**Product**
A folding toy camera quadcopter with an obstacle-sensing head.

**Who it is for**
Beginners and teenagers who buy online, fly at home or in a calm garden, and carry it in a bag. We sell under our own brand and ship each unit singly. Most returns in this class come from broken blades, flat batteries and parcels that were dropped.

**Volume**
- 100,000 a year

**Size and mass**
- Folded, with blades and head in place: within 140 x 105 x 95 mm
- Ready to fly: 140 g at most

**Flight**
- Hovers for 0.115 h (just under 7 minutes) on a full charge
- Full-throttle lift at least 1.25 times its weight at the battery's nominal voltage
- Arms open by hand without tools, and stay open against a 0.4 N push at the rotor

**Camera and sensing**
- Live picture to a phone over Wi-Fi
- The buyer can aim the camera anywhere from level to straight down
- Senses obstacles ahead, behind, left and right
- The sensing head comes off by hand with 5 to 20 N, and goes back only the right way round

**Use and upkeep**
- Battery changed by hand
- Charges from the micro USB B cable that we already pack
- The buyer can change a blade with one small hand tool, without opening the body
- Works with our 2.4 GHz handset

**Safety and environment**
- Dry use, 0 to 40 °C
- A rotor held by a finger or by hair loses power within 0.5 s
- Toy standards EN 71-1 and EN IEC 62115
- Survives a 1 m drop in its shipping box

# The design

## What the brief asks of the structure

I size for the 140 g limit. The weight is 0.14 × 9.81 = 1.37 N, or 0.34 N a rotor. With a fresh cell I expect 1.7 times the weight at a budgeted 110 g; I take the same ratio at 140 g, to be safe, and allow for 0.58 N of lift a rotor. On a 69 mm arm, that puts 0.58 × 0.069 = 0.04 N m into the hinge.

The other cases are a knock on an open arm, a blocked rotor, and the parcel drop. The folded box is the hardest limit, because long flights want large rotors.

## Large rotors in a small box

| Choice | Result at the brief's limits | Verdict |
|---|---|---|
| 112 mm rotors, all arms on one level, folded past each other | the rear hinges must stand outside the front arms: 2 × (29.7 to the arm's middle + 6.5 half beam + 17 housing) = 106 mm wide, before any clearance | over 105 mm |
| Same, with the pods meeting end to end | 2 × 69 + 21.6 + 17 = 177 mm long | over 140 mm |
| Same, arm pairs on two levels | 125 x 92 x 85 mm | chosen |
| 56 mm rotors driven directly | ideal hover power goes with 1/diameter, so it doubles | about half the flight time |
| 112 mm rotors driven directly | 5.8 A a motor, 12 W of heat in each | motors burn |
| 112 mm rotors through 5:1 gears | 1.4 A a motor, 0.7 W of heat | chosen |

The rear arms sit 30.5 mm below the front ones and fold forward underneath them. The front arms fold back. The price is a long leg under each front pod, and an opening order: front arms first, then rear.

Each arm swings 120°. A 90° swing would leave the front and rear shafts only 63 mm apart lengthwise, less than one rotor. At 120° they stand 130 mm apart, so the discs clear each other by about 18 mm. The shafts' diagonal is 208 mm in plan. The discs pass the rear hinge housings at about 3.5 mm in plan, so the arm can't be much shorter.

## Getting 3.4 mN m from a toy motor

I estimate 3.4 mN m and 6,550 rpm at each rotor in hover, and 5.8 mN m at full throttle. An 8 x 16 mm coreless motor with 60,000 rpm at 3.7 V gives 3.7 / 6,283 = 0.59 mN m per ampere.

Through 10 and 50 teeth of module 0.3, hover needs 0.68 mN m, or 1.2 A before losses and 1.4 A after. Full throttle needs 1.16 mN m, or 2.0 A before losses and about 2.4 A with them. At 8,600 rpm the motor then takes 2.65 V of back voltage plus 2.4 × 0.36 = 0.86 V, together 3.5 V. A fresh cell at 4.2 V leaves 0.7 V for its own sag, wires and switches; at 3.7 V the rotors turn slower.

One moulded frame holds the motor and both shaft bushes, so a single tool sets the 9 mm centre distance. The bushes are 7.1 mm apart, middle to middle.

At 3.7 V, a blocked motor draws up to 3.7 / 0.36 = 10 A. The controller reads a shunt for each motor, and stops all four when one passes its limit for 0.1 s. The limit is 5 A at full throttle, twice the full-throttle current, and falls in proportion to the throttle. A blocked motor reaches a fixed 5 A only from 5 × 0.36 = 1.8 V, so at low throttle a held rotor would keep its power. At a fifth of the throttle it draws 0.2 × 10 = 2 A, and the limit there is 0.2 × 5 = 1 A. The shunt carries this current only while the motor's MOSFET is on, so the controller reads it then; averaged over the whole cycle it would show 0.2 × 2 = 0.4 A, and not trip. Tests must show that a normal start doesn't trip it. The model that follows still has the fixed 5 A limit, and lacks the new cell, battery plug and motors named in the last table; all of these hold up its release.

## Arms that stay open but give way in a crash

Each arm's eye turns on a hollow post, 10.9 mm at its tip, and the wires run through it. The ends of a slot in the housing are the stops. A slotted acetal disc closes the post, and a ridge on its springy side drops into a groove at each end of the swing.

The ridge lets go at about 0.05 N m. That is 0.05 / 0.069 = 0.7 N at the rotor, and nearly nine times the peak rotor torque. A knock from ahead on a front arm, or from behind on a rear one, folds the arm.

## Blades that a buyer can change

Each blade swings freely on a 3 mm post, so it folds when it strikes something. One central screw holds the plate over both blades.

## Battery, charging and flight time

The 600 mAh cell holds 2.22 Wh. At the budgeted 110 g, hover takes 17 W, so 0.115 h uses 1.96 Wh, or 88 %.

The pack slides in from the tail. Its latch is a tongue 12 mm wide and 1.4 mm thick under the pack. A 3 N finger lift frees the barb's 0.95 mm hold, and the stress at the root is 3 × 23 / 3.9 = 18 MPa, which ABS takes. The charger, its micro USB B socket and a 15 A fuse sit in the pack, and the cell has a thermistor.

## Head and camera

Four infrared emitters look outward, and one receiver under a dome serves them all. Two snap tongues, 6 and 4.6 mm wide, stop the head from going in backwards.

The camera turns on two 3 mm pegs. Rubber rings hold its angle, and a keeper stops it at level and at straight down.

## Pieces and processes

At 100,000 a year, tools for moulding pay for every plastic shape. Moulding asks for thin even walls, draft, and openings that face the pull; only the battery tray needs slides.

| Pieces | Material | Process |
|---|---|---|
| Shells, canopy, button, arms, covers, gear frames, hub plates, head, camera housing and keeper, battery case | ABS | injection moulding, walls about 0.9 to 1.2 mm |
| Hinge discs, gears | acetal | injection moulding; springy and slippery |
| Pinions, hubs | PA6 | injection moulding; stretch over a knurl |
| Blades | PP | injection moulding; bend before they break |
| Light guide | PC | injection moulding |
| Rotor shafts | 23MnB4 steel | headed, knurled, hardened, ground |
| Boards | FR4 | etched and reflowed |
| Barometer ring | foam | die cut |

Bought parts are the motors, bronze bushes, cell, cameras, video module, diodes, infrared receiver, power switch, connectors, O-rings, wire sleeves and 43 screws. All the screws are 1.4 mm, in two lengths.

## Wires through the hinges

Two motor leads and two light leads run inside each arm. Four 0.6 mm leads bundle to 1.45 mm and pass a 1.5 mm silicone sleeve in the disc. They are soldered to the main board from above. The front leads and the head's lead have slack, so the top can be lifted off while it is still wired.

## Order of assembly and service

1. Fit the bushes, shaft, gear and motor into each frame. Close it into its arm, then press on the hub while a pin backs the shaft through the foot.
2. Fit the rear arms with their blades, the video parts, camera and main board to the lower shell.
3. Join canopy and upper shell, and fit the front arms.
4. Solder the front leads, plug in the head's lead, and close the shells with eight screws from below.
5. Fit the front blades, the head and the battery.

The buyer changes blades and battery. A worn drive is replaced with its whole arm, which means opening the body and soldering.

## Check against the brief

| Target | Verdict |
|---|---|
| Folded size | met: about 125 x 92 x 85 mm over blades and dome, against 140 x 105 x 95 mm |
| 140 g | to be weighed: budget 110 g, but a count by piece reaches about 126 g, and the larger cell adds to that |
| 0.115 h hover | missed: 88 % of the cell at 110 g; at 126 g, 17 × (126 / 110)^1.5 = 20.8 W leaves 0.107 h, which misses; the pack needs a larger cell, sized with its own weight counted, and may outgrow its bay |
| Lift 1.25 times weight | missed: estimate 1.4 at 3.7 V and 110 g; at 126 g that falls to 1.22, which misses; the motors need a faster winding of lower resistance, worked out at the final weight, and both the cell and the battery plug must carry the extra current: four motors already draw 4 × 2.4 = 9.6 A of the plug's 10 A |
| Arms open by hand | met: about 0.7 N at the rotor frees the ridge, without a tool |
| Arms hold 0.4 N | to be tested: 0.7 N by design |
| Camera, level to straight down | met: 0 to 90° |
| Picture to phone, handset link | to be tested |
| Sensing on four sides | layout covers all four; detection to be tested |
| Head off with 5 to 20 N | to be tested: about 10 N by design |
| Head fits one way | met: turned round, the 6 mm tongue meets a 5.1 mm slot |
| Battery by hand, micro USB B | met: a 3 N finger lift frees the pack, which carries the socket |
| Blade change | met: one screw from above |
| Blocked rotor, 0.5 s | to be tested: set to 0.1 s, with a limit that falls with the throttle, which the model must still be given |
| 0 to 40 °C, toy standards, 1 m drop | to be tested |

Weak spots that stay open:
- Brushed motors wear out. The brief names no life, so I must ask the client for one.
- The long hollow front legs are exposed in a drop. If their 0.9 mm walls crack in the parcel test, they must be thickened or the box must support them.
- The eye has 0.25 mm of height play, which lets an arm tip by about 1.3 mm at the rotor. On the rear arms, lift also bears on the disc's springy side, so they may tip further. How far the 1.1 mm disc gives under 0.04 N m must be worked out before release, and may call for a stiffer one.

design.py (build123d, millimetres) builds the pieces and their assembly, and ends with product, the parts list, where each made piece names the folder of its shop programs. Its other words: bodies: what moves as one, the first standing still; joins: how the copies of a body hold; joints: a tree, each at 0 in the pose drawn; after: joints that move first; holds_by: the pair that keeps a setting, or hand, or load; stops: copies that meet at the end of a range; couples: gears, screws, belts and cables; followers: pushed along until they touch; cables: drawn only; order: each copy with the way it comes from, and how far; show: about six seconds of the product at work; comes_out: pulls right out; bends: pressed aside as the other moves; limbs: a latch, tab or flap that bends as part of its piece; yearly: how many are made in a year; spec: the ratings, loads, sizes and flows of such a product; drives: what moves each axis; tools: tool points with their payload; balances: it walks, flies, swims or balances. Part 1 of 3:

FILE: design.py
"""Folding toy camera quadcopter with an infrared obstacle head. It stands folded, tail toward -y."""

import math
from functools import cache

from build123d import *


THIN, WALL, CASE_WALL, TUB_WALL = 0.9, 1.0, 1.1, 1.2
DRAFT, PIN_DRAFT, RIB = 1.0, 0.6, 1.0
CUT, KEEP = Mode.SUBTRACT, Mode.INTERSECT

# Thread-forming screws 1.4 and their bosses
SCREW_D, SCREW_HEAD_D, SCREW_HEAD_H = 1.4, 2.7, 1.15
SHORT, LONG = 4, 5
PILOT_D, CLEAR_D, SINK_D = 1.1, 1.6, 3.0
BOSS_D, TUBE_D = 3.2, 4.9

# Axes
POD_X = 31.5
HINGE_X = 25
ARM = 69  # hinge to rotor shaft
SWING = 120
SPLAY = math.degrees(math.asin((POD_X - HINGE_X) / ARM))
FRONT_Y, FRONT_Z = ARM * math.cos(math.radians(SPLAY)), 47
REAR_Y, REAR_Z = 19, 16.5

# Hinge; heights from the arm's seam toward the disc
HOUSING_R, HOUSING_H = 8.5, 8.5
STOP_PAD, FAIRING, BASE_D, BRACE_Y, BRACE_Z = 1.5, 37, 16, 83, 47  # what carries the arms' stops and posts
FRONT_GUSSET, REAR_GUSSET = 1.2, 0.4
EAR_YS = (REAR_Y - HOUSING_R - STOP_PAD, REAR_Y + HOUSING_R)
EYE_D, EYE_BORE, EYE_H = 14, 11.25, 4.3
POST_D, POST_BORE, POST_TOP = 10.9, 8.5, 4.5
SEAT_D, SEAT_Z = 12.3, -4.35
WIRE_GAP_W, WIRE_GAP_H = 3.6, 1.4
DISC_T, DISC_HOLE, DISC_SLOT = 1.1, 3.4, 1.6
DISC_SCREWS = [(3.4 * math.cos(math.radians(a)), 3.4 * math.sin(math.radians(a))) for a in (145, 215)]
KEY_W, KEY_H, KEY_ANGLES = 1, 1, (115, 180, 245)  # keys under the disc centre and clock it on the post
DETENT_W, DETENT_H, DETENT_FLANK, DETENT_AT, DETENT_LEAD = 0.6, 0.65, 50, 20, 2.5  # the groove lies DETENT_LEAD degrees past each stop, more than the eye's play
SLEEVE_D, SLEEVE_BORE, SLEEVE_L = 3.5, 1.5, 3

# Arm; x runs from the hinge to the pod, heights from the seam
ROOT_W, BEAM_W, BEAM_R = 4.8, 6.5, 2.2
BEAM_BENDS, BULKHEAD_X, BULKHEAD_T = (29, 50), 8, 1.1
POD_R, CUP_H, CAP_H, CAP_R, COVER_H = 10.8, 9.5, 8.7, 3.2, 8.4
LEDGE_R, LEDGE_OUT = 10, 2.1
NOTCH_W, NOTCH_H = 6, 4.9
LEG_R, LEG_OUT, FOOT_R, REAR_FOOT_R = 6.5, 2.4, 3.6, 3.2
WELL_R, WELL_H, WELL_BACK = 5.3, 15.7, 2.2
POD_SCREWS = [(ARM - 16.5, y) for y in (-3.5, 3.5)]
ROOT_SCREW_X, NEST = 17, 0.6  # the cover's boss nests in the arm
VENT_XS, VENT_Y, VENT_Z, ANVIL_D = (ARM - 13.6, ARM - 9.6), 2.4, 5.5, 2.2
LIGHT_X, LIGHT_L, LIGHT_W, LIGHT_T, LIGHT_Z = 33, 18, 6, 0.8, 0.8
LIGHT_PEGS, LIGHT_PEG_HOLE = (-6.8, 6.8), 1.6

# Rotor drive; heights from the arm's seam
MODULE, PINION_TEETH, GEAR_TEETH, SHIFT, BACKLASH = 0.3, 10, 50, 0.4, 0.08
CENTRES = MODULE * (PINION_TEETH + GEAR_TEETH) / 2
MOTOR_D, MOTOR_L, MOTOR_SHAFT_D, MOTOR_SHAFT_L, MOTOR_TOP = 8, 16, 1, 4, 2.8  # coreless motor 816
BUSH_D, BUSH_BORE, BUSH_L, BUSH_ZS = 4, 2, 2, (-6.2, 0.9)  # sintered bush 2 x 4 x 2
FRAME_T, FRAME_R, FRAME_LOW, FRAME_HIGH = 1, 9.6, -6, 2.7
SPOKE_W, SPOKE_ANGLES, CLAMP_R, CLAMP_CRUSH = 2.6, (-75, 75), 8.3, 0.05  # arm and cover pinch the end of each spoke
PRESS, PINION_PRESS, BITE = 0.04, 0.06, 0.09  # on the diameter: plain seats, the motor's fine knurl, the shaft's knurl and crush ribs
MOTOR_GRIP, SLEEVE_LOW = 2, -3.5
GEAR_Z, GEAR_TEETH_Z, GEAR_TOP, GEAR_HUB_D = 3.1, 4.7, 6.5, 3.8
PINION_Z, PINION_H = 4.4, 2.4
JOURNAL_D, KNURL_D, SHAFT_HEAD_D, SHAFT_HEAD_H = 1.96, 1.5, 3.2, 0.6
SHAFT_Z, SHAFT_TOP = -6.3, 11

# Rotor
HUB_Z, HUB_L, HUB_W, HUB_T, HUB_GAP = 11, 20.5, 8, 1.3, 3.1
NECK_D, NECK_H, CENTRE_D, CENTRE_L = 5.5, HUB_Z - GEAR_TOP, 4.3, 7.6
PIVOT_X, PIVOT_D = 6.5, 3
CUP_DROP, DOWEL_D, DOWEL_L = 0.8, 1, 1.4
BLADE_EYE_D, BLADE_EYE_H, BLADE_NECK_W, BLADE_NECK_T = 6.4, 2.85, 4.8, 2.4
BLADE_FOLD = 123
# Along the blade: distance, leading edge, trailing edge, pitch angle, thickness at the edges, camber
BLADE_ROWS = [(5.5, 2.3, 2.3, 0, 2.0, 0.05), (8, 3, 3.4, 9, 1.6, 0.1), (12, 4.8, 6, 20, 1.1, 0.4), (17, 6, 8, 22, 0.9, 0.7),
              (27, 5.6, 7.4, 17, 0.8, 0.7), (39, 4.4, 5.4, 13, 0.8, 0.5), (49.5, 3, 3, 10, 0.8, 0.2)]

# Shells
TAIL_Y = -6
TUB_FRONT_Y = 78.5
WAIST_W, TUB_W, TUB_DRAFT, BLEND_R = 20.2, 18, 1.2, 3.2
BELLY_Z, STEP_Z, SEAM_Z, DECK_Z = REAR_Z - HOUSING_H, 23, 33, 43.5
EAR_Z, NOSE_SEAM_Z, LID_Z, CHIN_Z = REAR_Z + POST_TOP, FRONT_Z - POST_TOP, FRONT_Z + HOUSING_H, 37.5
TAIL_LOW_Z, TAIL_RISE_Y, TAIL_BEVEL_Z, DECK_Y, TAIL_GAP = 17.4, 10, 36.4, -2.6, 0.7
TAIL_BEVEL = (DECK_Y - TAIL_Y) / (DECK_Z - TAIL_BEVEL_Z)
SEAM_RAMP, DECK_RAMP = (54, 59), (51.5, 56)
EAR_X, EAR_TOP_Z, EAR_SLOPE = 20.3, 35.5, 39
BOW_YS, BOW_Z = (31, TUB_FRONT_Y), 21  # the belly rises toward the camera
NOSE = [(21.5, 72), (21.5, 90, 10), (18.5, 105, 6), (11, 112.5, 4)]
NOSE_LEAN = 10
MOUTH_W, TAB_W, TAB_Z = 16.6, 9.1, 16.6
FOOT_X, FOOT_Y, FOOT_W, FOOT_L, FOOT_LEAN = 17.2, 14.5, 3, 5, 9
BAND_X, BAND_H, GROOVE_X, GROOVE_W = 13.4, 0.5, 16.7, 1
STUD_X, STUD_Y, STUD_D, STUD_H = 16.3, 28.5, 5.6, 1.9
BOARD_Z, BOARD_T = 37.2, 0.8
SHELL_SCREWS = [(s * x, y, z) for x, y, z in ((15, 1, SEAM_Z), (15, 41, BOARD_Z), (16, BRACE_Y, NOSE_SEAM_Z), (7, 106.6, NOSE_SEAM_Z)) for s in (-1, 1)]
BELLY_VENTS = range(35, 63, 3)
EDGE_R = 0.6  # rear edges of the deck and of the battery

# Canopy: y, half width at the shoulder, height of the shoulder, height of the crest
CANOPY_ROWS = [(-6, 7.1, 47, 50.2), (1, 8.4, 49.3, 52.1), (12, 10.3, 52.4, 55.7), (24, 12.3, 55, 58.9), (37, 14.1, 56.5, 61.6), (50, 15.1, 57.2, 63.6),
               (63, 15.4, 57.3, 64.8), (75, 15, 57.3, 64.5), (87, 13.6, 57.2, 62.6), (97, 11.8, 57, 60.3), (107, 9.4, 56.8, 58.3)]
SPINE_ROWS = [(1.5, 3.5, 52.3, 52.8), (5, 4.1, 53.9, 54.5), (12, 5.4, 55.9, 56.7), (20, 6.6, 57.5, 58.6), (28, 7.8, 58.9, 60.3)]
SPINE_GROOVES, SPINE_GROOVE_W, SPINE_GROOVE_DEPTH = (3.8, 4.8), 0.5, 0.2
CANOPY_PLAN = [(0, -2.5), (20, 8.6), (20, 94), (0, 105)]
CANOPY_LEAN = 1.5
STRIP = [(4.3, 3.5), (6.7, 3.5), (11, 27), (8.4, 27)]
CANOPY_SCREWS = [(-8, 36, DECK_Z), (8, 36, DECK_Z), (0, 87, LID_Z)]
BUTTON_Y, BUTTON_D, BUTTON_TOP = 48, 8, 63.8
BUTTON_FLANGE_Z, BUTTON_STEM_D, BUTTON_TRAVEL, BUTTON_PLAY = 59, 2.4, 0.25, 0.4  # the play keeps the switch free, whatever the shells' sizes
BUTTON_OVERTRAVEL = 0.2  # past the switch's click the stem's shoulder lands on the deck

# Obstacle head; each half has its z pointing away from the seam
HEAD_Y, HEAD_Z, HEAD_W, HEAD_H, HEAD_L = 68, 75, 27.4, 15.6, 10
HEAD_STRAIGHT, HEAD_TAPER = 5.5, 2.4
STALK_W, STALK_L, STALK_Z, STALK_R = 13.4, 10, 63, 1.5
TONGUE_WS, TONGUE_OUT, HEAD_BARB = (6, 4.6), 4.35, 0.65  # back and front tongue differ, so that the head goes in one way only
PINS, PIN_PITCH, PIN_W, PIN_Z = 7, 1.27, 0.4, 59  # pin header 1 x 7
HEADER_W, HEADER_T, HEADER_H = PINS * PIN_PITCH, 2.1, 2.5
HEAD_SCREWS = [(x, 3) for x in (-5.8, 5.8)]
IR_D, IR_SIDE, IR_END, IR_LEG_BACK, EYE_DOME_D, DOME_TOP = 3, 8.2, 5, 1.4, 5, 85
DOME_H, DOME_PITCH, DOME_CRANK = 6.7, 2, 1.8
BAFFLE_W, BAFFLE_FLOOR = 4.9, 2.1
HEAD_BOARD_W, HEAD_BOARD_L, HEAD_BOARD_T, HEAD_BOARD_DROP = 20, 12.6, 0.8, 4.3
LEAD_PITCH, LEAD_HOLE, PIN_HOLE = 2.54, 0.8, 0.65

# Camera
CAMERA_Y, CAMERA_Z, CAMERA_W, CAMERA_H, CAMERA_L = 92, 29.5, 20, 15, 9.5
PEG_D, CHEEK_X, CHEEK_T, LENS_D, SENSOR_W = 3, 10.8, 2, 7, 8.5
CAMERA_SCREWS = [(x, 0) for x in (-7, 7)]
KEEPER_SCREWS = [(x, CAMERA_Y + 1) for x in (-16.2, 16.2)]
KEEPER_T, FLEX_W, FLEX_T = 1.2, 6, 0.2

# Battery pack
PACK_FACE_Y, PACK_FACE_T, PACK_FACE_W = -6.6, 1.4, 16.4
PACK_Z, PACK_TOP = 23.1, 35
PACK_W, PACK_FRONT_Y, PACK_WALL = 12.2, 66, 1.05
PACK_NOSE_L, PACK_NOSE_IN, PACK_NOSE_UP = 5, 2.6, 1
CELL_W, CELL_L, CELL_T, CELL_Y, PARTITION_Y = 20.5, 44, 8, 17.4, 42.2  # cell 802042 with its protection board, at its largest
LATCH_W, LATCH_T, LATCH_Z, LATCH_YS, LATCH_BARB, LATCH_LIFT = 12, 1.4, 18.9, (0, 25), 1.1, 5.5
HOOK_YS, HOOK_W, HOOK_BARB, HOOK_ZS = (4, 30, 58.3), 4, 0.5, (31.2, 32.6)  # the lid's hooks
CHARGE_W, CHARGE_T, CHARGE_Y, CHARGE_Z, CHARGE_PLAY = 21.8, 0.8, 52, 25.4, 0.25
CONTACT_Z, CONTACT_PITCH, USB_Y, CHARGE_LAMP = 28.2, 2.54, 50.3, (-7.2, 5.3)
SOCKET_W, SOCKET_L, SOCKET_H, FUNNEL = 6, 7.4, 4, 0.7
PLUG_W, PLUG_T, PLUG_Y, PLUG_ZS, BLADE_OUT, BLADE_TAIL = 8, 3, 69, (24, 33), 6, 2

# Battery bay
GUIDE_X, GUIDE_Z, GUIDE_END, GUIDE_FLARE = PACK_W + 0.15, 25, 41, 2
LEDGE_X, LEDGE_YS = 10.4, (10, 25, 41)
SCOOP_W, CATCH_Y, CATCH_Z = TAB_W + 0.3, 10, LATCH_Z - 0.15

# Electronics
BOARD_W, BOARD_YS = 17.4, (5.5, 56.5)
BOARD_SCREWS = [(x, 8.2) for x in (-15, 15)]
BOARD_HOLES = [*BOARD_SCREWS, *((x, y) for x, y, z in SHELL_SCREWS if z == BOARD_Z)]
WIRE_X, WIRE_PITCH, WIRE_YS, WIRE_D = 15.7, 2.1, (14.4, 46), 0.6  # 28 AWG, thin wall
SUPPLY_PADS, SUPPLY_HOLE = [(x, 54.2) for x in (-2, 2)], 1.2
HEAD_SOCKET, VIDEO_SOCKET = (9, 53.4), (-8.8, 53.4)
LOOP_X, LOOP_R, LOOP_YS, LOOP_ZS = -7, 5, (73, 80), (45, 52)  # slack in the head's lead, so that it is plugged in with the top lifted off
BARO_AT, AERIAL_AT, SWITCH_H = (0, 39.6), (1.2, 7.2), 1.9
LIGHT_PADS = [(-4, y) for y in (-1.2, 1.2)]
HEAD_PADS = [((k - PINS // 2) * PIN_PITCH, 0) for k in range(PINS)]
CELL_PADS = [(x, -6.3) for x in (-3.2, 0, 3.2)]
WIFI_L, FLOW_Y = 26, 17.5
PAD_W, PAD_WINDOW, PAD_T, PAD_SQUEEZE = 10, 4, 3, 0.8


# ---------------------------------------------------------------- features that recur

def tan(angle):
    return math.tan(math.radians(angle))


def both_sides(half):
    """A whole outline from its right half."""
    return [*half, *((-c[0], *c[1:]) for c in reversed(half) if c[0])]


def rect(x0, x1, y0, y1, r=0):
    return [(x0, y0, r), (x1, y0, r), (x1, y1, r), (x0, y1, r)]


def outline(corners, inset=0.0):
    """A closed wire through corners (x, y, radius), counter-clockwise, moved inward by inset."""
    points, edges, ends = [Vector(c[0], c[1]) for c in corners], [], []
    for k, here in enumerate(points):
        come, go = (here - points[k - 1]).normalized(), (points[(k + 1) % len(points)] - here).normalized()
        turn = math.atan2(come.cross(go).Z, come.dot(go))
        left = Vector(-come.Y - go.Y, come.X + go.X).normalized()
        tip, hand = here + left * (inset / math.cos(turn / 2)), math.copysign(1, turn)
        r = max(corners[k][2] - hand * inset, 0.2) if corners[k][2:] and corners[k][2] else 0
        run = r * math.tan(abs(turn) / 2)
        ends.append((tip - come * run, tip + left * (hand * r * (1 / math.cos(turn / 2) - 1)), tip + go * run, r))
    for k, (a, middle, b, r) in enumerate(ends):
        if r:
            edges.append(Edge.make_three_point_arc(a, middle, b))
        if (ends[(k + 1) % len(ends)][0] - b).length > 1e-6:
            edges.append(Edge.make_line(b, ends[(k + 1) % len(ends)][0]))
    return Wire(edges)


def prism(corners, z0, z1, lean=0.0, level=None, inset=0.0):
    """A drafted extrusion: the outline holds at level (z0 if left out) and leans inward, going up, by lean."""
    level = z0 if level is None else level
    return Solid.make_loft([Pos(0, 0, z) * outline(corners, inset + (z - level) * tan(lean)) for z in (z0, z1)], ruled=True)


def rib(corners, tip, root, draft=PIN_DRAFT):
    """A rib, or the steel of a slot: its outline holds at the tip and grows toward the root."""
    return prism(corners, min(tip, root), max(tip, root), math.copysign(draft, tip - root), tip)


def pin(d, tip, root, draft=PIN_DRAFT):
    """A boss, or the core pin of a hole: d at the tip, growing toward the root."""
    plane = Plane((0, 0, tip), z_dir=(0, 0, root - tip))
    height = abs(root - tip)
    return Solid.make_cone(d / 2, d / 2 + height * tan(draft), height, plane) if draft else Solid.make_cylinder(d / 2, height, plane)


def across(profile, x0=-60, x1=60):
    """A side profile (y, z), counter-clockwise, extruded along x."""
    return Solid.extrude(Plane.YZ.offset(x0) * Face(outline(profile)), (x1 - x0, 0, 0))


def block(x0, x1, y0, y1, z0, z1):
    return Solid.make_box(x1 - x0, y1 - y0, z1 - z0, Plane((x0, y0, z0)))


def with_mirror(shape):
    return [shape, shape.mirror(Plane.YZ)]


def screw_sink(joint, mouth):
    """Counterbore and clearance hole for a screw that clamps one wall's thickness against the joint."""
    way = math.copysign(1, mouth - joint)
    return pin(SINK_D, joint + way * WALL, mouth) + pin(CLEAR_D, joint - way * 0.5, joint + way * 2, 0)


def pilot(bottom, joint):
    """The cored hole of a thread-forming screw, open at the joint."""
    return pin(PILOT_D + 0.04 - 2 * abs(joint - bottom) * tan(PIN_DRAFT), bottom, joint + math.copysign(0.5, joint - bottom))


def hinge_place(front, side):
    """x halfway through the swing, z toward the disc: the rear posts stand up, the front posts hang down."""
    middle = (90 - SPLAY - SWING / 2) * (-1 if front else 1)
    at = (side * HINGE_X, FRONT_Y, FRONT_Z) if front else (side * HINGE_X, REAR_Y, REAR_Z)
    return Pos(*at) * Rot(0, 0, middle if side > 0 else 180 - middle) * Rot(180 * front, 0, 0)


def arm_place(front, side):
    folded = (90 - SPLAY) * (-1 if front else 1)
    return Pos(hinge_place(front, side).position) * Rot(0, 0, folded if side > 0 else 180 - folded)


def swept(half_width, reach):
    """The outline that a bar of this half width sweeps about the hinge."""
    edge = Vector(reach, half_width).rotate(Axis.Z, SWING / 2)
    apex = half_width / math.sin(math.radians(SWING / 2))
    return [(-apex, 0), (edge.X, -edge.Y), (reach * 1.3, 0), (edge.X, edge.Y)]


def arm_slot(gusset):
    """The housing's slot; its two ends stop the arm. A gusset in each corner, clear of the beam's rounding, eases the notch."""
    plan, floor = swept(ROOT_W + 0.01, 12), SEAT_Z - 0.1
    flank = lambda z: -z * tan(PIN_DRAFT)
    return Solid.make_loft([Pos(0, 0, z) * outline(plan, inset) for z, inset in
                            ((floor, flank(floor) + gusset), (floor + gusset, flank(floor + gusset)), (POST_TOP + 0.5, flank(POST_TOP + 0.5)))], ruled=True)


def hinge_keys(play=0.0):
    """The keys that hang under the disc; with play, their notches in the post's rim."""
    key = block(POST_BORE / 2 - 10 * play, POST_D / 2 - 0.15 + 15 * play, -KEY_W / 2 - play, KEY_W / 2 + play, -KEY_H - 6 * play, 0.5)
    return [Rot(0, 0, angle) * key for angle in KEY_ANGLES]


@cache
def hinge_post():
    floor = WALL / 2 - HOUSING_H
    with BuildPart() as post:
        add([pin(POST_D, POST_TOP, floor), pin(SEAT_D, SEAT_Z, floor)])
        add(pin(POST_BORE, floor - 0.5, POST_TOP + 1), mode=CUT)
        add(rib(rect(0.4, 8, -7, 7), -WIRE_GAP_H - 0.2, POST_TOP + 1), mode=CUT)  # window for the wires
        with Locations(DISC_SCREWS):
            add(pin(BOSS_D, POST_TOP, floor))
            add(pilot(POST_TOP - 5, POST_TOP), mode=CUT)
        with Locations((0, 0, POST_TOP)):
            add(hinge_keys(0.03), mode=CUT)
    return post.part


def front_housing_plan():
    """A fairing runs from each housing into the nose, in line with the force on the open arm's stop."""
    out, r, bend = HINGE_X + HOUSING_R, HOUSING_R - 0.1, FRONT_Y + HOUSING_R * tan(FAIRING / 2)
    return both_sides([(out, FRONT_Y - HOUSING_R, r), (out, bend, r), (TUB_W, bend + (out - TUB_W) / tan(FAIRING))])


def post_bases(front):
    """A collar under each arm's eye ties the post's seat to the walls of the housing."""
    root = WALL / 2 - HOUSING_H
    collar = pin(BASE_D, SEAT_Z - 0.3, root) - pin(POST_D - 1, SEAT_Z, root - 1, 0)
    return [hinge_place(front, side) * collar for side in (-1, 1)]


# ---------------------------------------------------------------- shells

def above_seam(gap=0.0):
    """All that lies above the stepped seam of the shells."""
    tail = [(-60, SEAM_Z + gap), (EAR_YS[0] - 5, SEAM_Z + gap), (EAR_YS[0] - 4, SEAM_Z)] if gap else [(-60, SEAM_Z)]
    return across([*tail, (SEAM_RAMP[0], SEAM_Z), (SEAM_RAMP[1], NOSE_SEAM_Z), (180, NOSE_SEAM_Z), (180, 120), (-60, 120)], -80, 80)


def ear_window():
    """Where the seam steps down round the rear hinges, for the ears of the upper shell."""
    return with_mirror(rib(rect(TUB_W - 3, 50, EAR_YS[0] - 0.3, EAR_YS[1] + 0.3), EAR_Z, SEAM_Z + 2))


@cache
def lower_body(wall=0.0):
    """The lower shell's skin, or with a wall the room inside it."""
    near, far, out, r = EAR_YS[0] + STOP_PAD * (wall > WALL), EAR_YS[1], HINGE_X + HOUSING_R, HOUSING_R - 0.1
    side = TUB_W - (STEP_Z - EAR_Z) * tan(TUB_DRAFT)
    blend = 0 if wall else BLEND_R
    tub = both_sides([(side, TAIL_Y + 0.25, 0.6), (side, near, blend), (out, near, r), (out, far, r), (side, far, blend), (side, TUB_FRONT_Y - 0.25, 4)])
    waist = both_sides([(WAIST_W, TAIL_Y, 0.6), (WAIST_W, TUB_FRONT_Y, 4)])
    slope = (TAIL_LOW_Z - BELLY_Z) / (TAIL_RISE_Y - TAIL_Y)
    bow = (BOW_Z - BELLY_Z) / (BOW_YS[1] - BOW_YS[0])
    lift, rise, top = wall * math.hypot(1, slope), wall * math.hypot(1, bow), NOSE_SEAM_Z + 1 + wall
    with BuildPart() as body:
        add(prism(tub, BELLY_Z + wall, STEP_Z + 0.5 + wall, -TUB_DRAFT, EAR_Z, wall))
        add(with_mirror(block(WAIST_W - 0.25 - wall, 50, near - 5, far + 5, EAR_Z + wall, SEAM_Z)), mode=CUT)
        add(across([(TAIL_Y - 2, 0), (TAIL_RISE_Y + 4, 0), (TAIL_RISE_Y + 4, BELLY_Z - 4 * slope + lift), (TAIL_Y - 2, TAIL_LOW_Z + 2 * slope + lift)]), mode=CUT)
        add(across([(BOW_YS[0] - 4, 0), (BOW_YS[1] + 1, 0), (BOW_YS[1] + 1, BOW_Z + bow + rise), (BOW_YS[0] - 4, BELLY_Z - 4 * bow + rise)]), mode=CUT)
        add(prism(waist, STEP_Z + wall, top, -DRAFT, SEAM_Z, wall))
        add(prism(front_housing_plan(), CHIN_Z + wall, top, -3, NOSE_SEAM_Z, wall))
        add(prism(both_sides(NOSE), CHIN_Z + wall, top, -NOSE_LEAN, NOSE_SEAM_Z, wall))
    return body.part


def lower_openings():
    """Notches and slots that are open toward the seam, and the finger scoop under the battery's latch."""
    peg = PEG_D / 2 + 0.1
    cheek_slot = [(CAMERA_Y - peg, CAMERA_Z - peg, peg - 0.05), (CAMERA_Y + peg, CAMERA_Z - peg, peg - 0.05), (CAMERA_Y + peg + 0.15, NOSE_SEAM_Z + 1), (CAMERA_Y - peg - 0.15, NOSE_SEAM_Z + 1)]
    return [*ear_window(), *(hinge_place(False, side) * arm_slot(REAR_GUSSET) for side in (-1, 1)),
            rib(rect(-MOUTH_W, MOUTH_W, TAIL_Y - 2, TAIL_Y + 1.8), STEP_Z - 0.05, SEAM_Z + 1),
            rib(rect(-SCOOP_W, SCOOP_W, TAIL_Y - 2, CATCH_Y - TUB_WALL - 0.5), BELLY_Z - 1, SEAM_Z + 1),
            across(cheek_slot, -CHEEK_X - CHEEK_T - 0.6, CHEEK_X + CHEEK_T + 0.6)]


def lower_sinks():
    """Counterbores of the shell screws, and the cores of the board's pillars, from below."""
    return [*(Pos(x, y) * screw_sink(z, BELLY_Z - 1 if y < TUB_FRONT_Y else CHIN_Z - 1) for x, y, z in SHELL_SCREWS),
            *(Pos(x, y) * pin(SINK_D - 0.2, BOARD_Z - 5, BELLY_Z - 1) for x, y in BOARD_SCREWS)]


@cache
def make_lower_shell():
    floor, rail_top = BELLY_Z + WALL / 2, PACK_Z - 0.05
    foot = rect(FOOT_X - FOOT_W / 2, FOOT_X + FOOT_W / 2, FOOT_Y - FOOT_L / 2, FOOT_Y + FOOT_L / 2, 0.8)
    cheek = [(CAMERA_Y - 4.5, CAMERA_Z - 4.5, 2), (CAMERA_Y + 4.5, CAMERA_Z - 4.5, 2), (CAMERA_Y + 8, CHIN_Z + 0.5), (CAMERA_Y - 10, CHIN_Z + 0.5)]
    with BuildPart() as fittings:
        for x, y, z in SHELL_SCREWS:
            add(Pos(x, y) * pin(TUBE_D, z, floor if y < TUB_FRONT_Y else CHIN_Z + WALL / 2))
        with Locations(BOARD_SCREWS):
            add(pin(TUBE_D - 0.2, BOARD_Z, floor))
        with Locations(KEEPER_SCREWS):
            add(pin(BOSS_D, NOSE_SEAM_Z, CHIN_Z + WALL / 2))
        add(post_bases(False))
        add(lower_body(WALL / 2), mode=KEEP)
    with BuildPart() as bay:  # two guides with a flared mouth, ledges under the pack, and the scoop's front wall, which is the catch
        back = GUIDE_X + TUB_WALL
        guide = [(GUIDE_X, 0), (GUIDE_X + GUIDE_FLARE, TAIL_Y + 1), (back + GUIDE_FLARE, TAIL_Y + 1), (back, 0.3), (back, GUIDE_END), (GUIDE_X, GUIDE_END)]
        add(with_mirror(rib(guide, GUIDE_Z, floor, 0.5)))
        for y in LEDGE_YS:
            add(with_mirror(rib(rect(LEDGE_X, GUIDE_X + 0.3, y - TUB_WALL, y), rail_top, floor)))
            add(across([(y - 1.7, rail_top - 0.9), (y - 0.5, rail_top + 0.3), (y - 1.7, rail_top + 0.3)], -GUIDE_X + 0.1, GUIDE_X - 0.1), mode=CUT)
        add(rib(rect(-GUIDE_X - 0.3, GUIDE_X + 0.3, CATCH_Y - TUB_WALL, CATCH_Y), CATCH_Z, floor))
        add(lower_body(WALL / 2), mode=KEEP)
    with BuildPart() as tower:  # holds the battery plug and ends the bay
        pocket = rect(-PLUG_W / 2 - 0.05, PLUG_W / 2 + 0.05, PLUG_Y - PLUG_T / 2 - 0.05, PLUG_Y + PLUG_T / 2 + 0.05)
        add(prism(pocket, floor, PLUG_ZS[1] - 1, PIN_DRAFT, PLUG_ZS[0], -1.35))
        add(prism(pocket, floor - 1, PLUG_ZS[1], -PIN_DRAFT, PLUG_ZS[0]), mode=CUT)
        add(rib(rect(-2.2, 2.2, PLUG_Y - 5, PLUG_Y + 5), floor - 1, PLUG_ZS[1]), mode=CUT)
        add(rib(rect(-TUB_WALL / 2, TUB_WALL / 2, PLUG_Y - PLUG_T / 2, PLUG_Y + PLUG_T / 2), PLUG_ZS[0], floor))
        add(lower_body(WALL / 2), mode=KEEP)
    with BuildPart() as shell:
        add(lower_body())
        add(with_mirror(rib(foot, 0, BELLY_Z + WALL / 2, FOOT_LEAN)))
        add(lower_body(TUB_WALL), mode=CUT)
        add(above_seam(), mode=CUT)
        add(rib(rect(-CHEEK_X + 0.2, CHEEK_X - 0.2, TUB_FRONT_Y + 0.4, CAMERA_Y + CAMERA_L + 1.6, 1), CHIN_Z + 2, CHIN_Z - 1), mode=CUT)  # the camera's opening
        add(with_mirror(across(cheek, 0, 30) & prism(rect(CHEEK_X, CHEEK_X + CHEEK_T, 80, 110), 20, 40, -PIN_DRAFT, CAMERA_Z)))
        add(bay.part)
        add(lower_openings(), mode=CUT)
        add([fittings.part, tower.part])
        add(with_mirror(prism(foot, 1.2, REAR_Z + SEAT_Z, -FOOT_LEAN, 0, TUB_WALL) & prism(rect(0, HINGE_X - SEAT_D / 2 - 0.3, FOOT_Y - 2.2, FOOT_Y + 6), 0, REAR_Z, -DRAFT)), mode=CUT)
        add([hinge_place(False, side) * hinge_post() for side in (-1, 1)])
        add(lower_sinks(), mode=CUT)
        with Locations(BOARD_SCREWS):
            add(pilot(BOARD_Z - 3.9, BOARD_Z), mode=CUT)
        with Locations(KEEPER_SCREWS):
            add(pilot(CHIN_Z + TUB_WALL, NOSE_SEAM_Z), mode=CUT)
        with BuildSketch(Plane.XY.offset(BELLY_Z - 1)):  # vents under the video module, eye of the flow camera
            with Locations([(0, y) for y in BELLY_VENTS]):
                SlotOverall(16, 1.4)
            with Locations((0, FLOW_Y)):
                Circle(2.1)
        extrude(amount=BOW_Z - BELLY_Z, mode=CUT)
    return shell.part


def under_deck(wall=0.0):
    """All that lies under the deck, its ramp and the lid of the nose."""
    profile = [(TAIL_Y - 12 * TAIL_BEVEL, TAIL_BEVEL_Z - 12), (TAIL_Y - 12 * TAIL_BEVEL, 0), (140, 0), (140, LID_Z), (DECK_RAMP[1], LID_Z), (DECK_RAMP[0], DECK_Z), (DECK_Y, DECK_Z, EDGE_R)]
    return Solid.extrude(Plane.YZ.offset(-60) * Face(outline(profile, wall)), (120, 0, 0))


@cache
def upper_body(wall=0.0):
    """The upper shell's skin, or with a wall the room inside it."""
    waist = both_sides([(WAIST_W, TAIL_Y, 0.6), (WAIST_W, TUB_FRONT_Y - 4, 4)])
    low, out = EAR_Z - wall, HINGE_X + HOUSING_R + 1
    top = EAR_TOP_Z - wall / math.cos(math.radians(EAR_SLOPE))
    gable = both_sides([(out, 10), (out, top - (out - WAIST_W) * tan(EAR_SLOPE)), (WAIST_W - 2, top + 2 * tan(EAR_SLOPE))])
    with BuildPart() as ears:
        add(prism(rect(-HINGE_X - HOUSING_R, HINGE_X + HOUSING_R, *EAR_YS, HOUSING_R - 0.1), low, DECK_Z, DRAFT, EAR_Z, wall))
        add(Solid.extrude(Plane.XZ * Face(outline(gable)), (0, 40, 0)), mode=KEEP)
    with BuildPart() as shoulders:
        add(prism(front_housing_plan(), NOSE_SEAM_Z - wall, LID_Z - wall, DRAFT, NOSE_SEAM_Z, wall))
        fillet(shoulders.edges().group_by(Axis.Z)[-1], 1.6 - wall)
    with BuildPart() as nose:
        add(prism(both_sides(NOSE), NOSE_SEAM_Z - wall, LID_Z - wall, NOSE_LEAN, NOSE_SEAM_Z, wall))
        fillet([e for e in nose.edges().group_by(Axis.Z)[-1] if e.center().Y > NOSE[0][1] + 5], 1.6 - wall)
    with BuildPart() as body:
        add(prism(waist, SEAM_Z - 1 - wall, LID_Z + 1, DRAFT, SEAM_Z, wall))
        add(under_deck(wall), mode=KEEP)
        if not wall:
            add(above_seam(TAIL_GAP), mode=KEEP)
        add([ears.part, shoulders.part, nose.part])
    return body.part


def upper_openings():
    """The arm slots, the room between the ears and the battery's mouth, open toward the seam."""
    return [*(hinge_place(True, side) * arm_slot(FRONT_GUSSET) for side in (-1, 1)), rib(rect(-EAR_X, EAR_X, EAR_YS[0] - 1, EAR_YS[1] + 1), SEAM_Z, EAR_Z - 1),
            rib(rect(-MOUTH_W, MOUTH_W, TAIL_Y - 2, TAIL_Y + 2.2), TAIL_BEVEL_Z, SEAM_Z - 1)]


def hold_down(x, y0, y1):
    """A rib over the battery, with a ramp that leads the pack's nose under it."""
    tip = PACK_TOP + 0.2
    ramp = across([(y0 - 1, tip - 1), (y1 - 1, tip - 1), (y1 - 1, tip), (y0 - 1, BOARD_Z + 0.6)], x - 2, x + 2)
    return rib(rect(x - CASE_WALL / 2, x + CASE_WALL / 2, y0, y1), tip, (DECK_Z if y1 < DECK_RAMP[0] else LID_Z) - WALL / 2) - ramp


def pad_dimple(wall=0.0):
    """A cup in the deck that closes the barometer's foam ring from above."""
    return Pos(*BARO_AT) * pin(PAD_WINDOW + 3 - 2 * wall, BOARD_Z + BOARD_T + PAD_T - PAD_SQUEEZE + wall, DECK_Z - WALL / 2 + wall, 3)


def tongue_slots(out, low, high):
    """Slots for the head's two tongues, with room for them to spring inward."""
    return [block(-width / 2 - 0.25, width / 2 + 0.25, *sorted((HEAD_Y + way * (TONGUE_OUT - WALL - HEAD_BARB - 0.2), HEAD_Y + way * out)), low, high) for way, width in zip((-1, 1), TONGUE_WS)]


@cache
def make_upper_shell():
    ceiling = lambda y: (DECK_Z if y < DECK_RAMP[0] else LID_Z) - WALL / 2
    edge = WAIST_W - (DECK_Z - SEAM_Z) * tan(DRAFT)
    with BuildPart() as band:  # raised band with its groove along each edge of the deck
        add(prism(rect(BAND_X, edge, DECK_Y - 1, DECK_RAMP[0] - 1), DECK_Z - 0.5, DECK_Z + BAND_H, 20, DECK_Z))
        add(Pos(0, BAND_H * TAIL_BEVEL, BAND_H) * under_deck(), mode=KEEP)
        add(block(edge, edge + 1, DECK_Y - 2, DECK_RAMP[0], DECK_Z - 1, DECK_Z + 1), mode=CUT)
        add(rib(rect(GROOVE_X - GROOVE_W / 2, GROOVE_X + GROOVE_W / 2, DECK_Y - 1, STUD_Y), DECK_Z + 0.05, DECK_Z + 1, 10), mode=CUT)
        add(block(0, STUD_X, STUD_Y - 1, DECK_RAMP[0], DECK_Z - 1, DECK_Z + 1), mode=CUT)
    with BuildPart() as stud:
        add(pin(STUD_D, DECK_Z + STUD_H, DECK_Z - 0.2, 2))
        chamfer(stud.edges().sort_by(Axis.Z)[-1], 0.4)
        add(pin(STUD_D - 2.4, DECK_Z + STUD_H - 0.3, DECK_Z + 3, 20), mode=CUT)
    with BuildPart() as braces:  # two beams across the body carry the front hinges
        for y, half in ((FRONT_Y - HOUSING_R + CASE_WALL / 2 + 0.15, HINGE_X - ROOT_W - 0.3), (BRACE_Y, HINGE_X)):
            add(rib(rect(-half, half, y - CASE_WALL / 2, y + CASE_WALL / 2), BRACE_Z, LID_Z))
        add(post_bases(True))
        opened = hinge_place(True, 1) * Rot(0, 0, -SWING / 2)
        add(with_mirror(opened * rib(rect(5.7, 10, -ROOT_W - 4.5, -ROOT_W - 0.3), POST_TOP - 2, -HOUSING_H)))  # backs the stop
        add(with_mirror(opened * rib(rect(1, 10, -ROOT_W - 6, -ROOT_W - 0.3), SEAT_Z - 0.3, -HOUSING_H)))
        add(upper_body(WALL / 2), mode=KEEP)
    with BuildPart() as gusset:  # stiffens the deck where the button's shoulder lands
        add(rib(rect(3.6, 3.6 + CASE_WALL, BUTTON_Y - 4, DECK_RAMP[1]), LID_Z, DECK_Z - WALL / 2))
        add([under_deck(WALL / 2), across([(BUTTON_Y - 5, DECK_Z), (DECK_RAMP[1] + 1, LID_Z - 2), (DECK_RAMP[1] + 1, LID_Z + 1), (BUTTON_Y - 5, LID_Z + 1)])], mode=CUT)
    with BuildPart() as shell:
        add(upper_body())
        add([*with_mirror(band.part), *with_mirror(Pos(STUD_X, STUD_Y) * stud.part)])
        add(upper_body(CASE_WALL), mode=CUT)
        add(upper_openings(), mode=CUT)
        add([braces.part, *(hinge_place(True, side) * hinge_post() for side in (-1, 1))])
        for x, y, z in SHELL_SCREWS:
            tip = z + BOARD_T * (z == BOARD_Z)
            with Locations((x, y)):
                add(pin(BOSS_D, tip, ceiling(y)))
                add(pilot(min(tip + 5.5, ceiling(y) - 0.5), tip), mode=CUT)
        # Ramped ribs that hold the battery down, a peg that keeps its plug, and tabs that locate the shell
        add([hold_down(x, -1, 4) for x in (-LEDGE_X, LEDGE_X)] + [hold_down(0, BOARD_YS[1] + 0.6, PACK_FRONT_Y - BLADE_OUT + 1.6)])
        add(rib(rect(-CASE_WALL / 2, CASE_WALL / 2, PLUG_Y - PLUG_T / 2, PLUG_Y + PLUG_T / 2), PLUG_ZS[1] + 0.05, ceiling(PLUG_Y)))
        add(with_mirror(rib(rect(WAIST_W - 2.6, WAIST_W - TUB_WALL - 0.15, 2.4, 2.4 + RIB), SEAM_Z - 2, ceiling(0))))
        add(with_mirror(rib(rect(WAIST_W - 2, WAIST_W - 0.7, 2.4, 2.4 + RIB), SEAM_Z + TAIL_GAP, ceiling(0))))
        with BuildSketch(Plane.XY.offset(DECK_Z - 2)):  # windows for light, aerial and leads; guide of the button
            Polygon(*both_sides([(5.5, 1.5), (7.5, 4.5), (11, 30), (5, 33.5)]), align=None)
            with Locations([(x, (39.5 + DECK_RAMP[1] + 1.3) / 2) for x in (-8.5, 8.5)]):
                Rectangle(7, DECK_RAMP[1] + 1.3 - 39.5)
            with Locations((0, BUTTON_Y)):
                Circle(BUTTON_STEM_D / 2 + 0.3)
        extrude(amount=LID_Z - DECK_Z + 3, taper=-PIN_DRAFT, mode=CUT)
        add(with_mirror(gusset.part))
        add(pad_dimple())
        add(pad_dimple(CASE_WALL), mode=CUT)
        add([*tongue_slots(TONGUE_OUT + 0.1, LID_Z - CASE_WALL - 0.01, LID_Z + 1),
             *with_mirror(prism(rect(6, 12.5, HEAD_Y - 6, BRACE_Y - 3, 1), LID_Z - CASE_WALL - 0.01, LID_Z + 1))], mode=CUT)  # the head's catches and the way for its lead
        for window in (both_sides([(10.5, HEAD_Y + 22.5, 1), (5, HEAD_Y + 30.5, 1)]), rect(3.5, 11, BRACE_Y + 2, BRACE_Y + 6, 1), rect(-11, -3.5, BRACE_Y + 2, BRACE_Y + 6, 1)):
            add(prism(window, LID_Z - CASE_WALL - 0.01, LID_Z + 1), mode=CUT)  # saves weight under the canopy
        for x, y, z in CANOPY_SCREWS:
            add(Pos(x, y) * pin(CLEAR_D, z - 2, z + 1, 0), mode=CUT)
    return shell.part


# ---------------------------------------------------------------- canopy

def arch(y, half, shoulder, crest, wall=0.0):
    """A section of the canopy: two leaning flanks and a round crown."""
    radius = (half ** 2 + (crest - shoulder) ** 2) / (2 * (crest - shoulder))
    centre, radius, half, base = crest - radius, radius - 1.06 * wall, half - 1.04 * wall, DECK_Z - 3 - wall
    shoulder = centre + math.sqrt(radius ** 2 - half ** 2)
    foot = half + (shoulder - base) * tan(CANOPY_LEAN)
    return Wire([Edge.make_line((-foot, y, base), (foot, y, base)), Edge.make_line((foot, y, base), (half, y, shoulder)),
                 Edge.make_three_point_arc((half, y, shoulder), (0, y, centre + radius), (-half, y, shoulder)), Edge.make_line((-half, y, shoulder), (-foot, y, base))])


@cache
def canopy_body(wall=0.0):
    with BuildPart() as body:
        add(Solid.make_loft([arch(*row, wall) for row in CANOPY_ROWS]))
        add(prism(both_sides(CANOPY_PLAN), DECK_Z - 6, 70, CANOPY_LEAN, DECK_Z, wall), mode=KEEP)
    return body.part


def spine_core():
    """The hollow under the raised spine."""
    return Solid.make_loft([arch(*row, WALL) for row in SPINE_ROWS]) & prism(rect(-10, 10, SPINE_GROOVES[-1] + 2, SPINE_ROWS[-1][0] - 1), DECK_Z, 70, PIN_DRAFT)


def canopy_seat():
    """All that lies under the canopy's rim."""
    return across([(-60, 0), (180, 0), (180, LID_Z), (DECK_RAMP[1], LID_Z), (DECK_RAMP[0], DECK_Z), (-60, DECK_Z)], -80, 80)


def head_socket():
    """The pocket for the head's stalk."""
    return rib(rect(-STALK_W / 2 - 0.12, STALK_W / 2 + 0.12, HEAD_Y - STALK_L / 2 - 0.12, HEAD_Y + STALK_L / 2 + 0.12, STALK_R), STALK_Z, 70)


def button_bore():
    return Pos(0, BUTTON_Y) * pin(BUTTON_D + 0.3, BUTTON_TOP + 1, BUTTON_FLANGE_Z - 0.5)


@cache
def make_canopy():
    jack = rect(-HEADER_W / 2 - 0.3, HEADER_W / 2 + 0.3, HEAD_Y - HEADER_T / 2 - 0.1, HEAD_Y + HEADER_T / 2 + 0.1)
    with BuildPart() as spine:
        add(Solid.make_loft([arch(*row) for row in SPINE_ROWS]))
        grooves = Pos(0, 0, -SPINE_GROOVE_DEPTH) * spine.part
        for y in SPINE_GROOVES:
            add(rib(rect(-3.2, 3.2, y - SPINE_GROOVE_W / 2, y + SPINE_GROOVE_W / 2), 52, 56) - grooves, mode=CUT)
    with BuildPart() as fittings:
        for x, y, z in CANOPY_SCREWS:
            add(Pos(x, y) * pin(BOSS_D, z, 66))
        add(Pos(0, BUTTON_Y) * pin(BUTTON_D + 2.5, BUTTON_FLANGE_Z + BUTTON_PLAY, 66))
        add(rib(rect(-STALK_W / 2 - 1.15, STALK_W / 2 + 1.15, HEAD_Y - STALK_L / 2 - 1.4, HEAD_Y + STALK_L / 2 + 1.4), STALK_Z - WALL, 66))
        add(prism(jack, STALK_Z - WALL - 2.5, STALK_Z - WALL / 2, inset=-THIN))  # collar round the head's jack
        add(prism(jack, STALK_Z - WALL - 3, STALK_Z - WALL), mode=CUT)
        add(canopy_body(WALL / 2), mode=KEEP)
    with BuildPart() as canopy:
        add([canopy_body(), spine.part])
        add([canopy_body(THIN), spine_core()], mode=CUT)
        add(canopy_seat(), mode=CUT)
        add(fittings.part)
        add([head_socket(), button_bore(), *with_mirror(prism(STRIP, DECK_Z + 6, 62))], mode=CUT)
        add([*tongue_slots(STALK_L / 2 + 0.1, STALK_Z - WALL - 0.01, STALK_Z + 0.01),
             block(-HEADER_W / 2 + 0.2, HEADER_W / 2 - 0.2, HEAD_Y - 0.55, HEAD_Y + 0.55, STALK_Z - WALL - 0.01, STALK_Z + 0.01)], mode=CUT)  # ways for the head's tongues and pins
        for x, y, z in CANOPY_SCREWS:
            add(Pos(x, y) * pilot(z + 5, z), mode=CUT)
    return canopy.part


@cache
def make_light_guide():
    """Two strips on a frame that lies against the inside of the canopy."""
    (_, near), (x0, _), (x1, far), _ = STRIP
    with BuildPart() as strips:
        add(with_mirror(prism(STRIP, DECK_Z + 2, 62, inset=0.1)))
        add(Pos(0, 0, -0.2) * canopy_body(), mode=KEEP)
    with BuildPart() as guide:
        add(prism(both_sides([(x0 + 0.4, near - 0.1), (x1 + 0.4, far + 0.8)]), DECK_Z + 2, 62))
        add(Pos(0, 0, -0.03) * canopy_body(THIN), mode=KEEP)
        add(strips.part)
        add([Pos(0, 0, -1.25) * canopy_body(THIN), prism(both_sides([(3.8, near + 2.5, 1), (7.2, far - 2, 1)]), DECK_Z + 2, 62)], mode=CUT)
    return guide.part


@cache
def make_button():
    tip = BOARD_Z + BOARD_T + SWITCH_H
    with BuildPart() as button:
        add(pin(BUTTON_D, BUTTON_TOP, BUTTON_FLANGE_Z - 0.5))
        fillet(button.edges().sort_by(Axis.Z)[-1], 0.6)
        add(pin(BUTTON_D + 1.8, BUTTON_FLANGE_Z, BUTTON_FLANGE_Z - WALL, 0))
        add(pin(BUTTON_D - 2, BUTTON_TOP - 1.3, BUTTON_FLANGE_Z - 2), mode=CUT)
        add(pin(BUTTON_STEM_D, tip, BUTTON_TOP - 1))
        add(rib(rect(-3, 3, -CASE_WALL / 2, CASE_WALL / 2), DECK_Z + BUTTON_TRAVEL + BUTTON_OVERTRAVEL, BUTTON_TOP - 1))  # its shoulder keeps the finger's force off switch and board
        add(pin(BUTTON_D - 3, BUTTON_TOP - 0.25, BUTTON_TOP + 1, 45), mode=CUT)
    return button.part


# ---------------------------------------------------------------- obstacle head

def stadium(inset, z):
    return Pos(0, 0, z) * outline(rect(-HEAD_W / 2, HEAD_W / 2, -HEAD_H / 2, HEAD_H / 2, HEAD_H / 2), inset)


@cache
def head_body(wall=0.0):
    """One half of the head on its stalk, y up."""
    slope = (HEAD_TAPER - 0.15) / (HEAD_L - HEAD_STRAIGHT)
    with BuildPart() as stalk:
        add(prism(rect(-STALK_W / 2, STALK_W / 2, STALK_Z - HEAD_Z, -2), -wall, STALK_L / 2 - wall, DRAFT, 0, wall))
        fillet(stalk.edges().group_by(Axis.Z)[-1].filter_by(Axis.Y), STALK_R - wall)
    with BuildPart() as body:
        add(Solid.make_loft([stadium(wall - 0.03 * wall, -wall), stadium(0.15 + wall, HEAD_STRAIGHT - 0.25 * wall),
                             stadium(HEAD_TAPER + wall * (math.hypot(1, slope) - slope), HEAD_L - wall)], ruled=True))
        add(stalk.part)
    return body.part


def head_openings():
    """Openings on the seam: side emitters, receiver dome, pin header."""
    return [Rot(0, 90, 0) * pin(IR_D + 0.2, -HEAD_W / 2 - 2, HEAD_W / 2 + 2, 0), Rot(-90, 0, 0) * pin(EYE_DOME_D + 0.2, 5, HEAD_H / 2 + 1, 0),
            block(-HEADER_W / 2 - 0.1, HEADER_W / 2 + 0.1, STALK_Z - HEAD_Z - 1, STALK_Z - HEAD_Z + 2, -1, HEADER_T / 2 + 0.05)]

@cache
def head_half(tongue_w):
    """Its tongue snaps under the upper shell's lid; the barb's back is a 45 degree ramp, so that the head pulls off again with about 10 N."""
    root, catch, inner, peak = STALK_Z - HEAD_Z + 0.5, LID_Z - CASE_WALL - HEAD_Z + 0.1, TONGUE_OUT - WALL, TONGUE_OUT + HEAD_BARB
    tongue = [(root, inner), (root, TONGUE_OUT), (catch, TONGUE_OUT), (catch - HEAD_BARB, peak), (catch - HEAD_BARB - 0.3, peak), (catch - 2.6, TONGUE_OUT - 0.1), (catch - 2.6, inner)]
    board = -HEAD_BOARD_DROP
    with BuildPart() as rails:
        add(with_mirror(rib(rect(7.3, 7.3 + RIB, -8, board + HEAD_BOARD_T + 1.2), 3, HEAD_L)))
        add(rib(rect(-12, 12, board - 0.1, board + HEAD_BOARD_T + 0.1), HEAD_BOARD_L / 2 + 0.1, 0), mode=CUT)
        add(head_body(WALL / 2), mode=KEEP)
    with BuildPart() as baffle:  # shuts the receiver off from the emitters' direct light
        add(prism(rect(-BAFFLE_W, BAFFLE_W, BAFFLE_FLOOR, HEAD_H), 0, HEAD_L, -PIN_DRAFT))
        add(prism(rect(-BAFFLE_W, BAFFLE_W, BAFFLE_FLOOR, HEAD_H + 2), -1, HEAD_L + 1, PIN_DRAFT, 0, CASE_WALL), mode=CUT)
        with GridLocations(DOME_PITCH, 0, 3, 1):
            add(block(-0.35, 0.35, 0, BAFFLE_FLOOR + 2, -1, 0.3), mode=CUT)
        add(head_body(WALL / 2), mode=KEEP)
    with BuildPart() as half:
        add(head_body())
        add((Rot(0, 90, 0) * pin(IR_D + 2.3, -HEAD_W / 2 - 0.6, HEAD_W / 2 + 0.6, 0)) & block(-20, 20, -5, 5, 0, 5))
        add(pin(IR_D + 2.3, HEAD_L + 1.2, HEAD_L - 0.5, 2))
        with BuildSketch(Plane.XZ):  # a fin on each side of the aperture
            Polygon((-5.4, HEAD_L - 0.1), (5.4, HEAD_L - 0.1), (2, HEAD_L + 0.9), (-2, HEAD_L + 0.9), align=None)
        extrude(amount=RIB / 2, both=True)
        add(head_body(CASE_WALL), mode=CUT)
        add([rails.part, baffle.part, across(tongue, -tongue_w / 2, tongue_w / 2)])
        add([*head_openings(), pin(IR_D + 0.3, HEAD_L - 2, HEAD_L + 2, 0), pin(IR_D + 0.3, HEAD_L + 0.2, HEAD_L + 2, 28)], mode=CUT)
    return half.part


def head_notches(floor, margin=0.0):
    """Two blind notches, low on the bevel."""
    return with_mirror(Pos(10.1, -4.2, 0) * Rot(0, 0, 45) * prism(rect(-1.5, 1.5, -0.8, 0.5, 0.45), floor, HEAD_L + 1, -PIN_DRAFT, inset=-margin))


@cache
def make_head_back():
    with BuildPart() as half:
        add(head_half(TONGUE_WS[0]))
        add([pad & head_body(WALL / 2) for pad in head_notches(HEAD_L - 3.2, WALL)])
        add(head_notches(HEAD_L - 2), mode=CUT)
        with Locations(HEAD_SCREWS):
            add(pin(BOSS_D, 0, HEAD_L - WALL / 2))
            add(pilot(5.5, 0), mode=CUT)
    return half.part


@cache
def make_head_front():
    with BuildPart() as half:
        add(head_half(TONGUE_WS[1]))
        add([Pos(*at) * pin(TUBE_D - 0.1, 0, HEAD_L) & head_body(WALL / 2) for at in HEAD_SCREWS])
        with Locations(HEAD_SCREWS):
            add(screw_sink(0, HEAD_L + 1), mode=CUT)
    return half.part


# ---------------------------------------------------------------- camera

@cache
def camera_body(wall=0.0):
    with BuildPart() as body:
        add(prism(rect(-CAMERA_W / 2, CAMERA_W / 2, -CAMERA_H / 2, CAMERA_H / 2, 3.5), -wall, CAMERA_L - wall, PIN_DRAFT, 0, wall))
        fillet(body.edges().group_by(Axis.Z)[-1], 1.4 - wall)
    return body.part


@cache
def camera_half():
    reach = CHEEK_X + CHEEK_T + 0.3
    with BuildPart() as half:
        add(camera_body())
        add((Rot(0, 90, 0) * pin(PEG_D, -reach, reach, 0)) & block(-20, 20, -5, 5, 0, 5))
        add(camera_body(CASE_WALL), mode=CUT)
    return half.part


@cache
def make_camera_front():
    with BuildPart() as half:
        add(camera_half())
        add([pin(LENS_D + 2.2, 5.05, CAMERA_L - 0.5), pin(LENS_D + 3, CAMERA_L + 1, CAMERA_L - 0.5, 15)])
        add(pin(LENS_D + 0.15, CAMERA_L + 2, 4), mode=CUT)
        for way in (-1, 1):  # ribs that clock the module
            add(with_mirror(rib(rect(2.4, 2.4 + RIB, *sorted((way * (SENSOR_W / 2 + 0.08), way * (CAMERA_H / 2 - 0.6)))), 0.5, CAMERA_L - 0.7)))
        with Locations(CAMERA_SCREWS):
            add([pin(BOSS_D, 0, CAMERA_L - 0.7), rib(rect(-2.6, 2.6, -1.4, 1.4), 5.05, CAMERA_L - 0.7)])
            add(pilot(5.5, 0), mode=CUT)
    return half.part


@cache
def make_camera_back():
    with BuildPart() as half:
        add(camera_half())
        add([rib(rect(-2, 2, y - RIB / 2, y + RIB / 2), 1.05, CAMERA_L - 0.5) for y in (-3, 3)])  # hold the module in
        with Locations(CAMERA_SCREWS):
            add(pin(TUBE_D - 0.1, 0, CAMERA_L - 0.7))
            add(screw_sink(0, CAMERA_L + 1), mode=CUT)
        add(block(-FLEX_W / 2 - 0.4, FLEX_W / 2 + 0.4, -0.7, 0.7, CAMERA_L - 2, CAMERA_L + 1), mode=CUT)  # passes the module's flat flex with its stiffened end
    return half.part


@cache
def make_camera_keeper():
    """Its legs close the cheeks' slots; its lip stops the camera at level and at straight down."""
    plate, stop = NOSE_SEAM_Z, CAMERA_H / 2 - 0.07
    with BuildPart() as keeper:
        add(prism(both_sides([(18.4, CAMERA_Y - 2, 1.5), (18.4, CAMERA_Y + 3.5, 1.5), (7, CAMERA_Y + stop + 2, 1.5)]), plate, plate + KEEPER_T))
        add(with_mirror(rib(rect(CHEEK_X + 0.1, CHEEK_X + CHEEK_T - 0.1, CAMERA_Y - 1.45, CAMERA_Y + 1.45), CAMERA_Z + PEG_D / 2 + 0.1, plate + 0.5)))
        add(rib(rect(-6.5, 6.5, CAMERA_Y + stop, CAMERA_Y + stop + 1.4), CAMERA_Z + stop, plate + 0.5))
        add(prism(both_sides([(9, CAMERA_Y + 0.5, 1), (5.5, CAMERA_Y + 5.5, 1)]), plate - 1, plate + 2), mode=CUT)
        with Locations(KEEPER_SCREWS):
            add(pin(CLEAR_D, plate - 1, plate + 2, 0), mode=CUT)
    return keeper.part


# ---------------------------------------------------------------- battery pack

def pack_plan(back):
    return both_sides([(PACK_W, back), (PACK_W, PACK_FRONT_Y - PACK_NOSE_L), (PACK_W - PACK_NOSE_IN, PACK_FRONT_Y)])


def pack_body(wall=0.0):
    """The tray's skin, or with a wall the room inside it. Its nose tapers at the sides and underneath, to find the bay."""
    rim, chin = PACK_TOP - THIN, PACK_FRONT_Y - PACK_NOSE_L
    ramp = across([(chin - PACK_NOSE_L, PACK_Z - PACK_NOSE_UP + wall), (chin + 2 * PACK_NOSE_L, PACK_Z - PACK_NOSE_UP + wall), (chin + 2 * PACK_NOSE_L, PACK_Z + 2 * PACK_NOSE_UP + wall)])
    return prism(pack_plan(PACK_FACE_Y + PACK_FACE_T - PACK_WALL), PACK_Z + wall, rim + wall, -PIN_DRAFT, rim, wall) - ramp


def pack_openings():
    """Notches for the blade socket and for the micro USB B socket."""
    return [rib(rect(-SOCKET_W / 2 - 0.1, SOCKET_W / 2 + 0.1, PACK_FRONT_Y - 1.6, PACK_FRONT_Y + 1), CHARGE_Z + CHARGE_T - 0.1, PACK_TOP),
            rib(rect(PACK_W - 1.6, PACK_W + 1, USB_Y - 4.1, USB_Y + 4.1), CHARGE_Z + CHARGE_T - 0.4, PACK_TOP)]


def pack_side_cuts(out=PACK_W + 1):
    """On the right: the gap between the floor and the latch, and the windows for the lid's hooks."""
    free, root = LATCH_YS
    gap = [(free - 1, LATCH_Z + LATCH_T), (root, LATCH_Z + LATCH_T, 1.2), (root + 1.2, PACK_Z - 0.12, 0.8), (free - 1, PACK_Z - 0.12)]
    return [Solid.make_loft([Plane.YZ.offset(x) * outline(gap, -x * tan(PIN_DRAFT)) for x in (0, out)], ruled=True),
            *(block(PACK_W - PACK_WALL - 0.1, out, y - HOOK_W / 2 - 0.2, y + HOOK_W / 2 + 0.2, HOOK_ZS[0] - 0.2, HOOK_ZS[1] + 0.05) for y in HOOK_YS)]
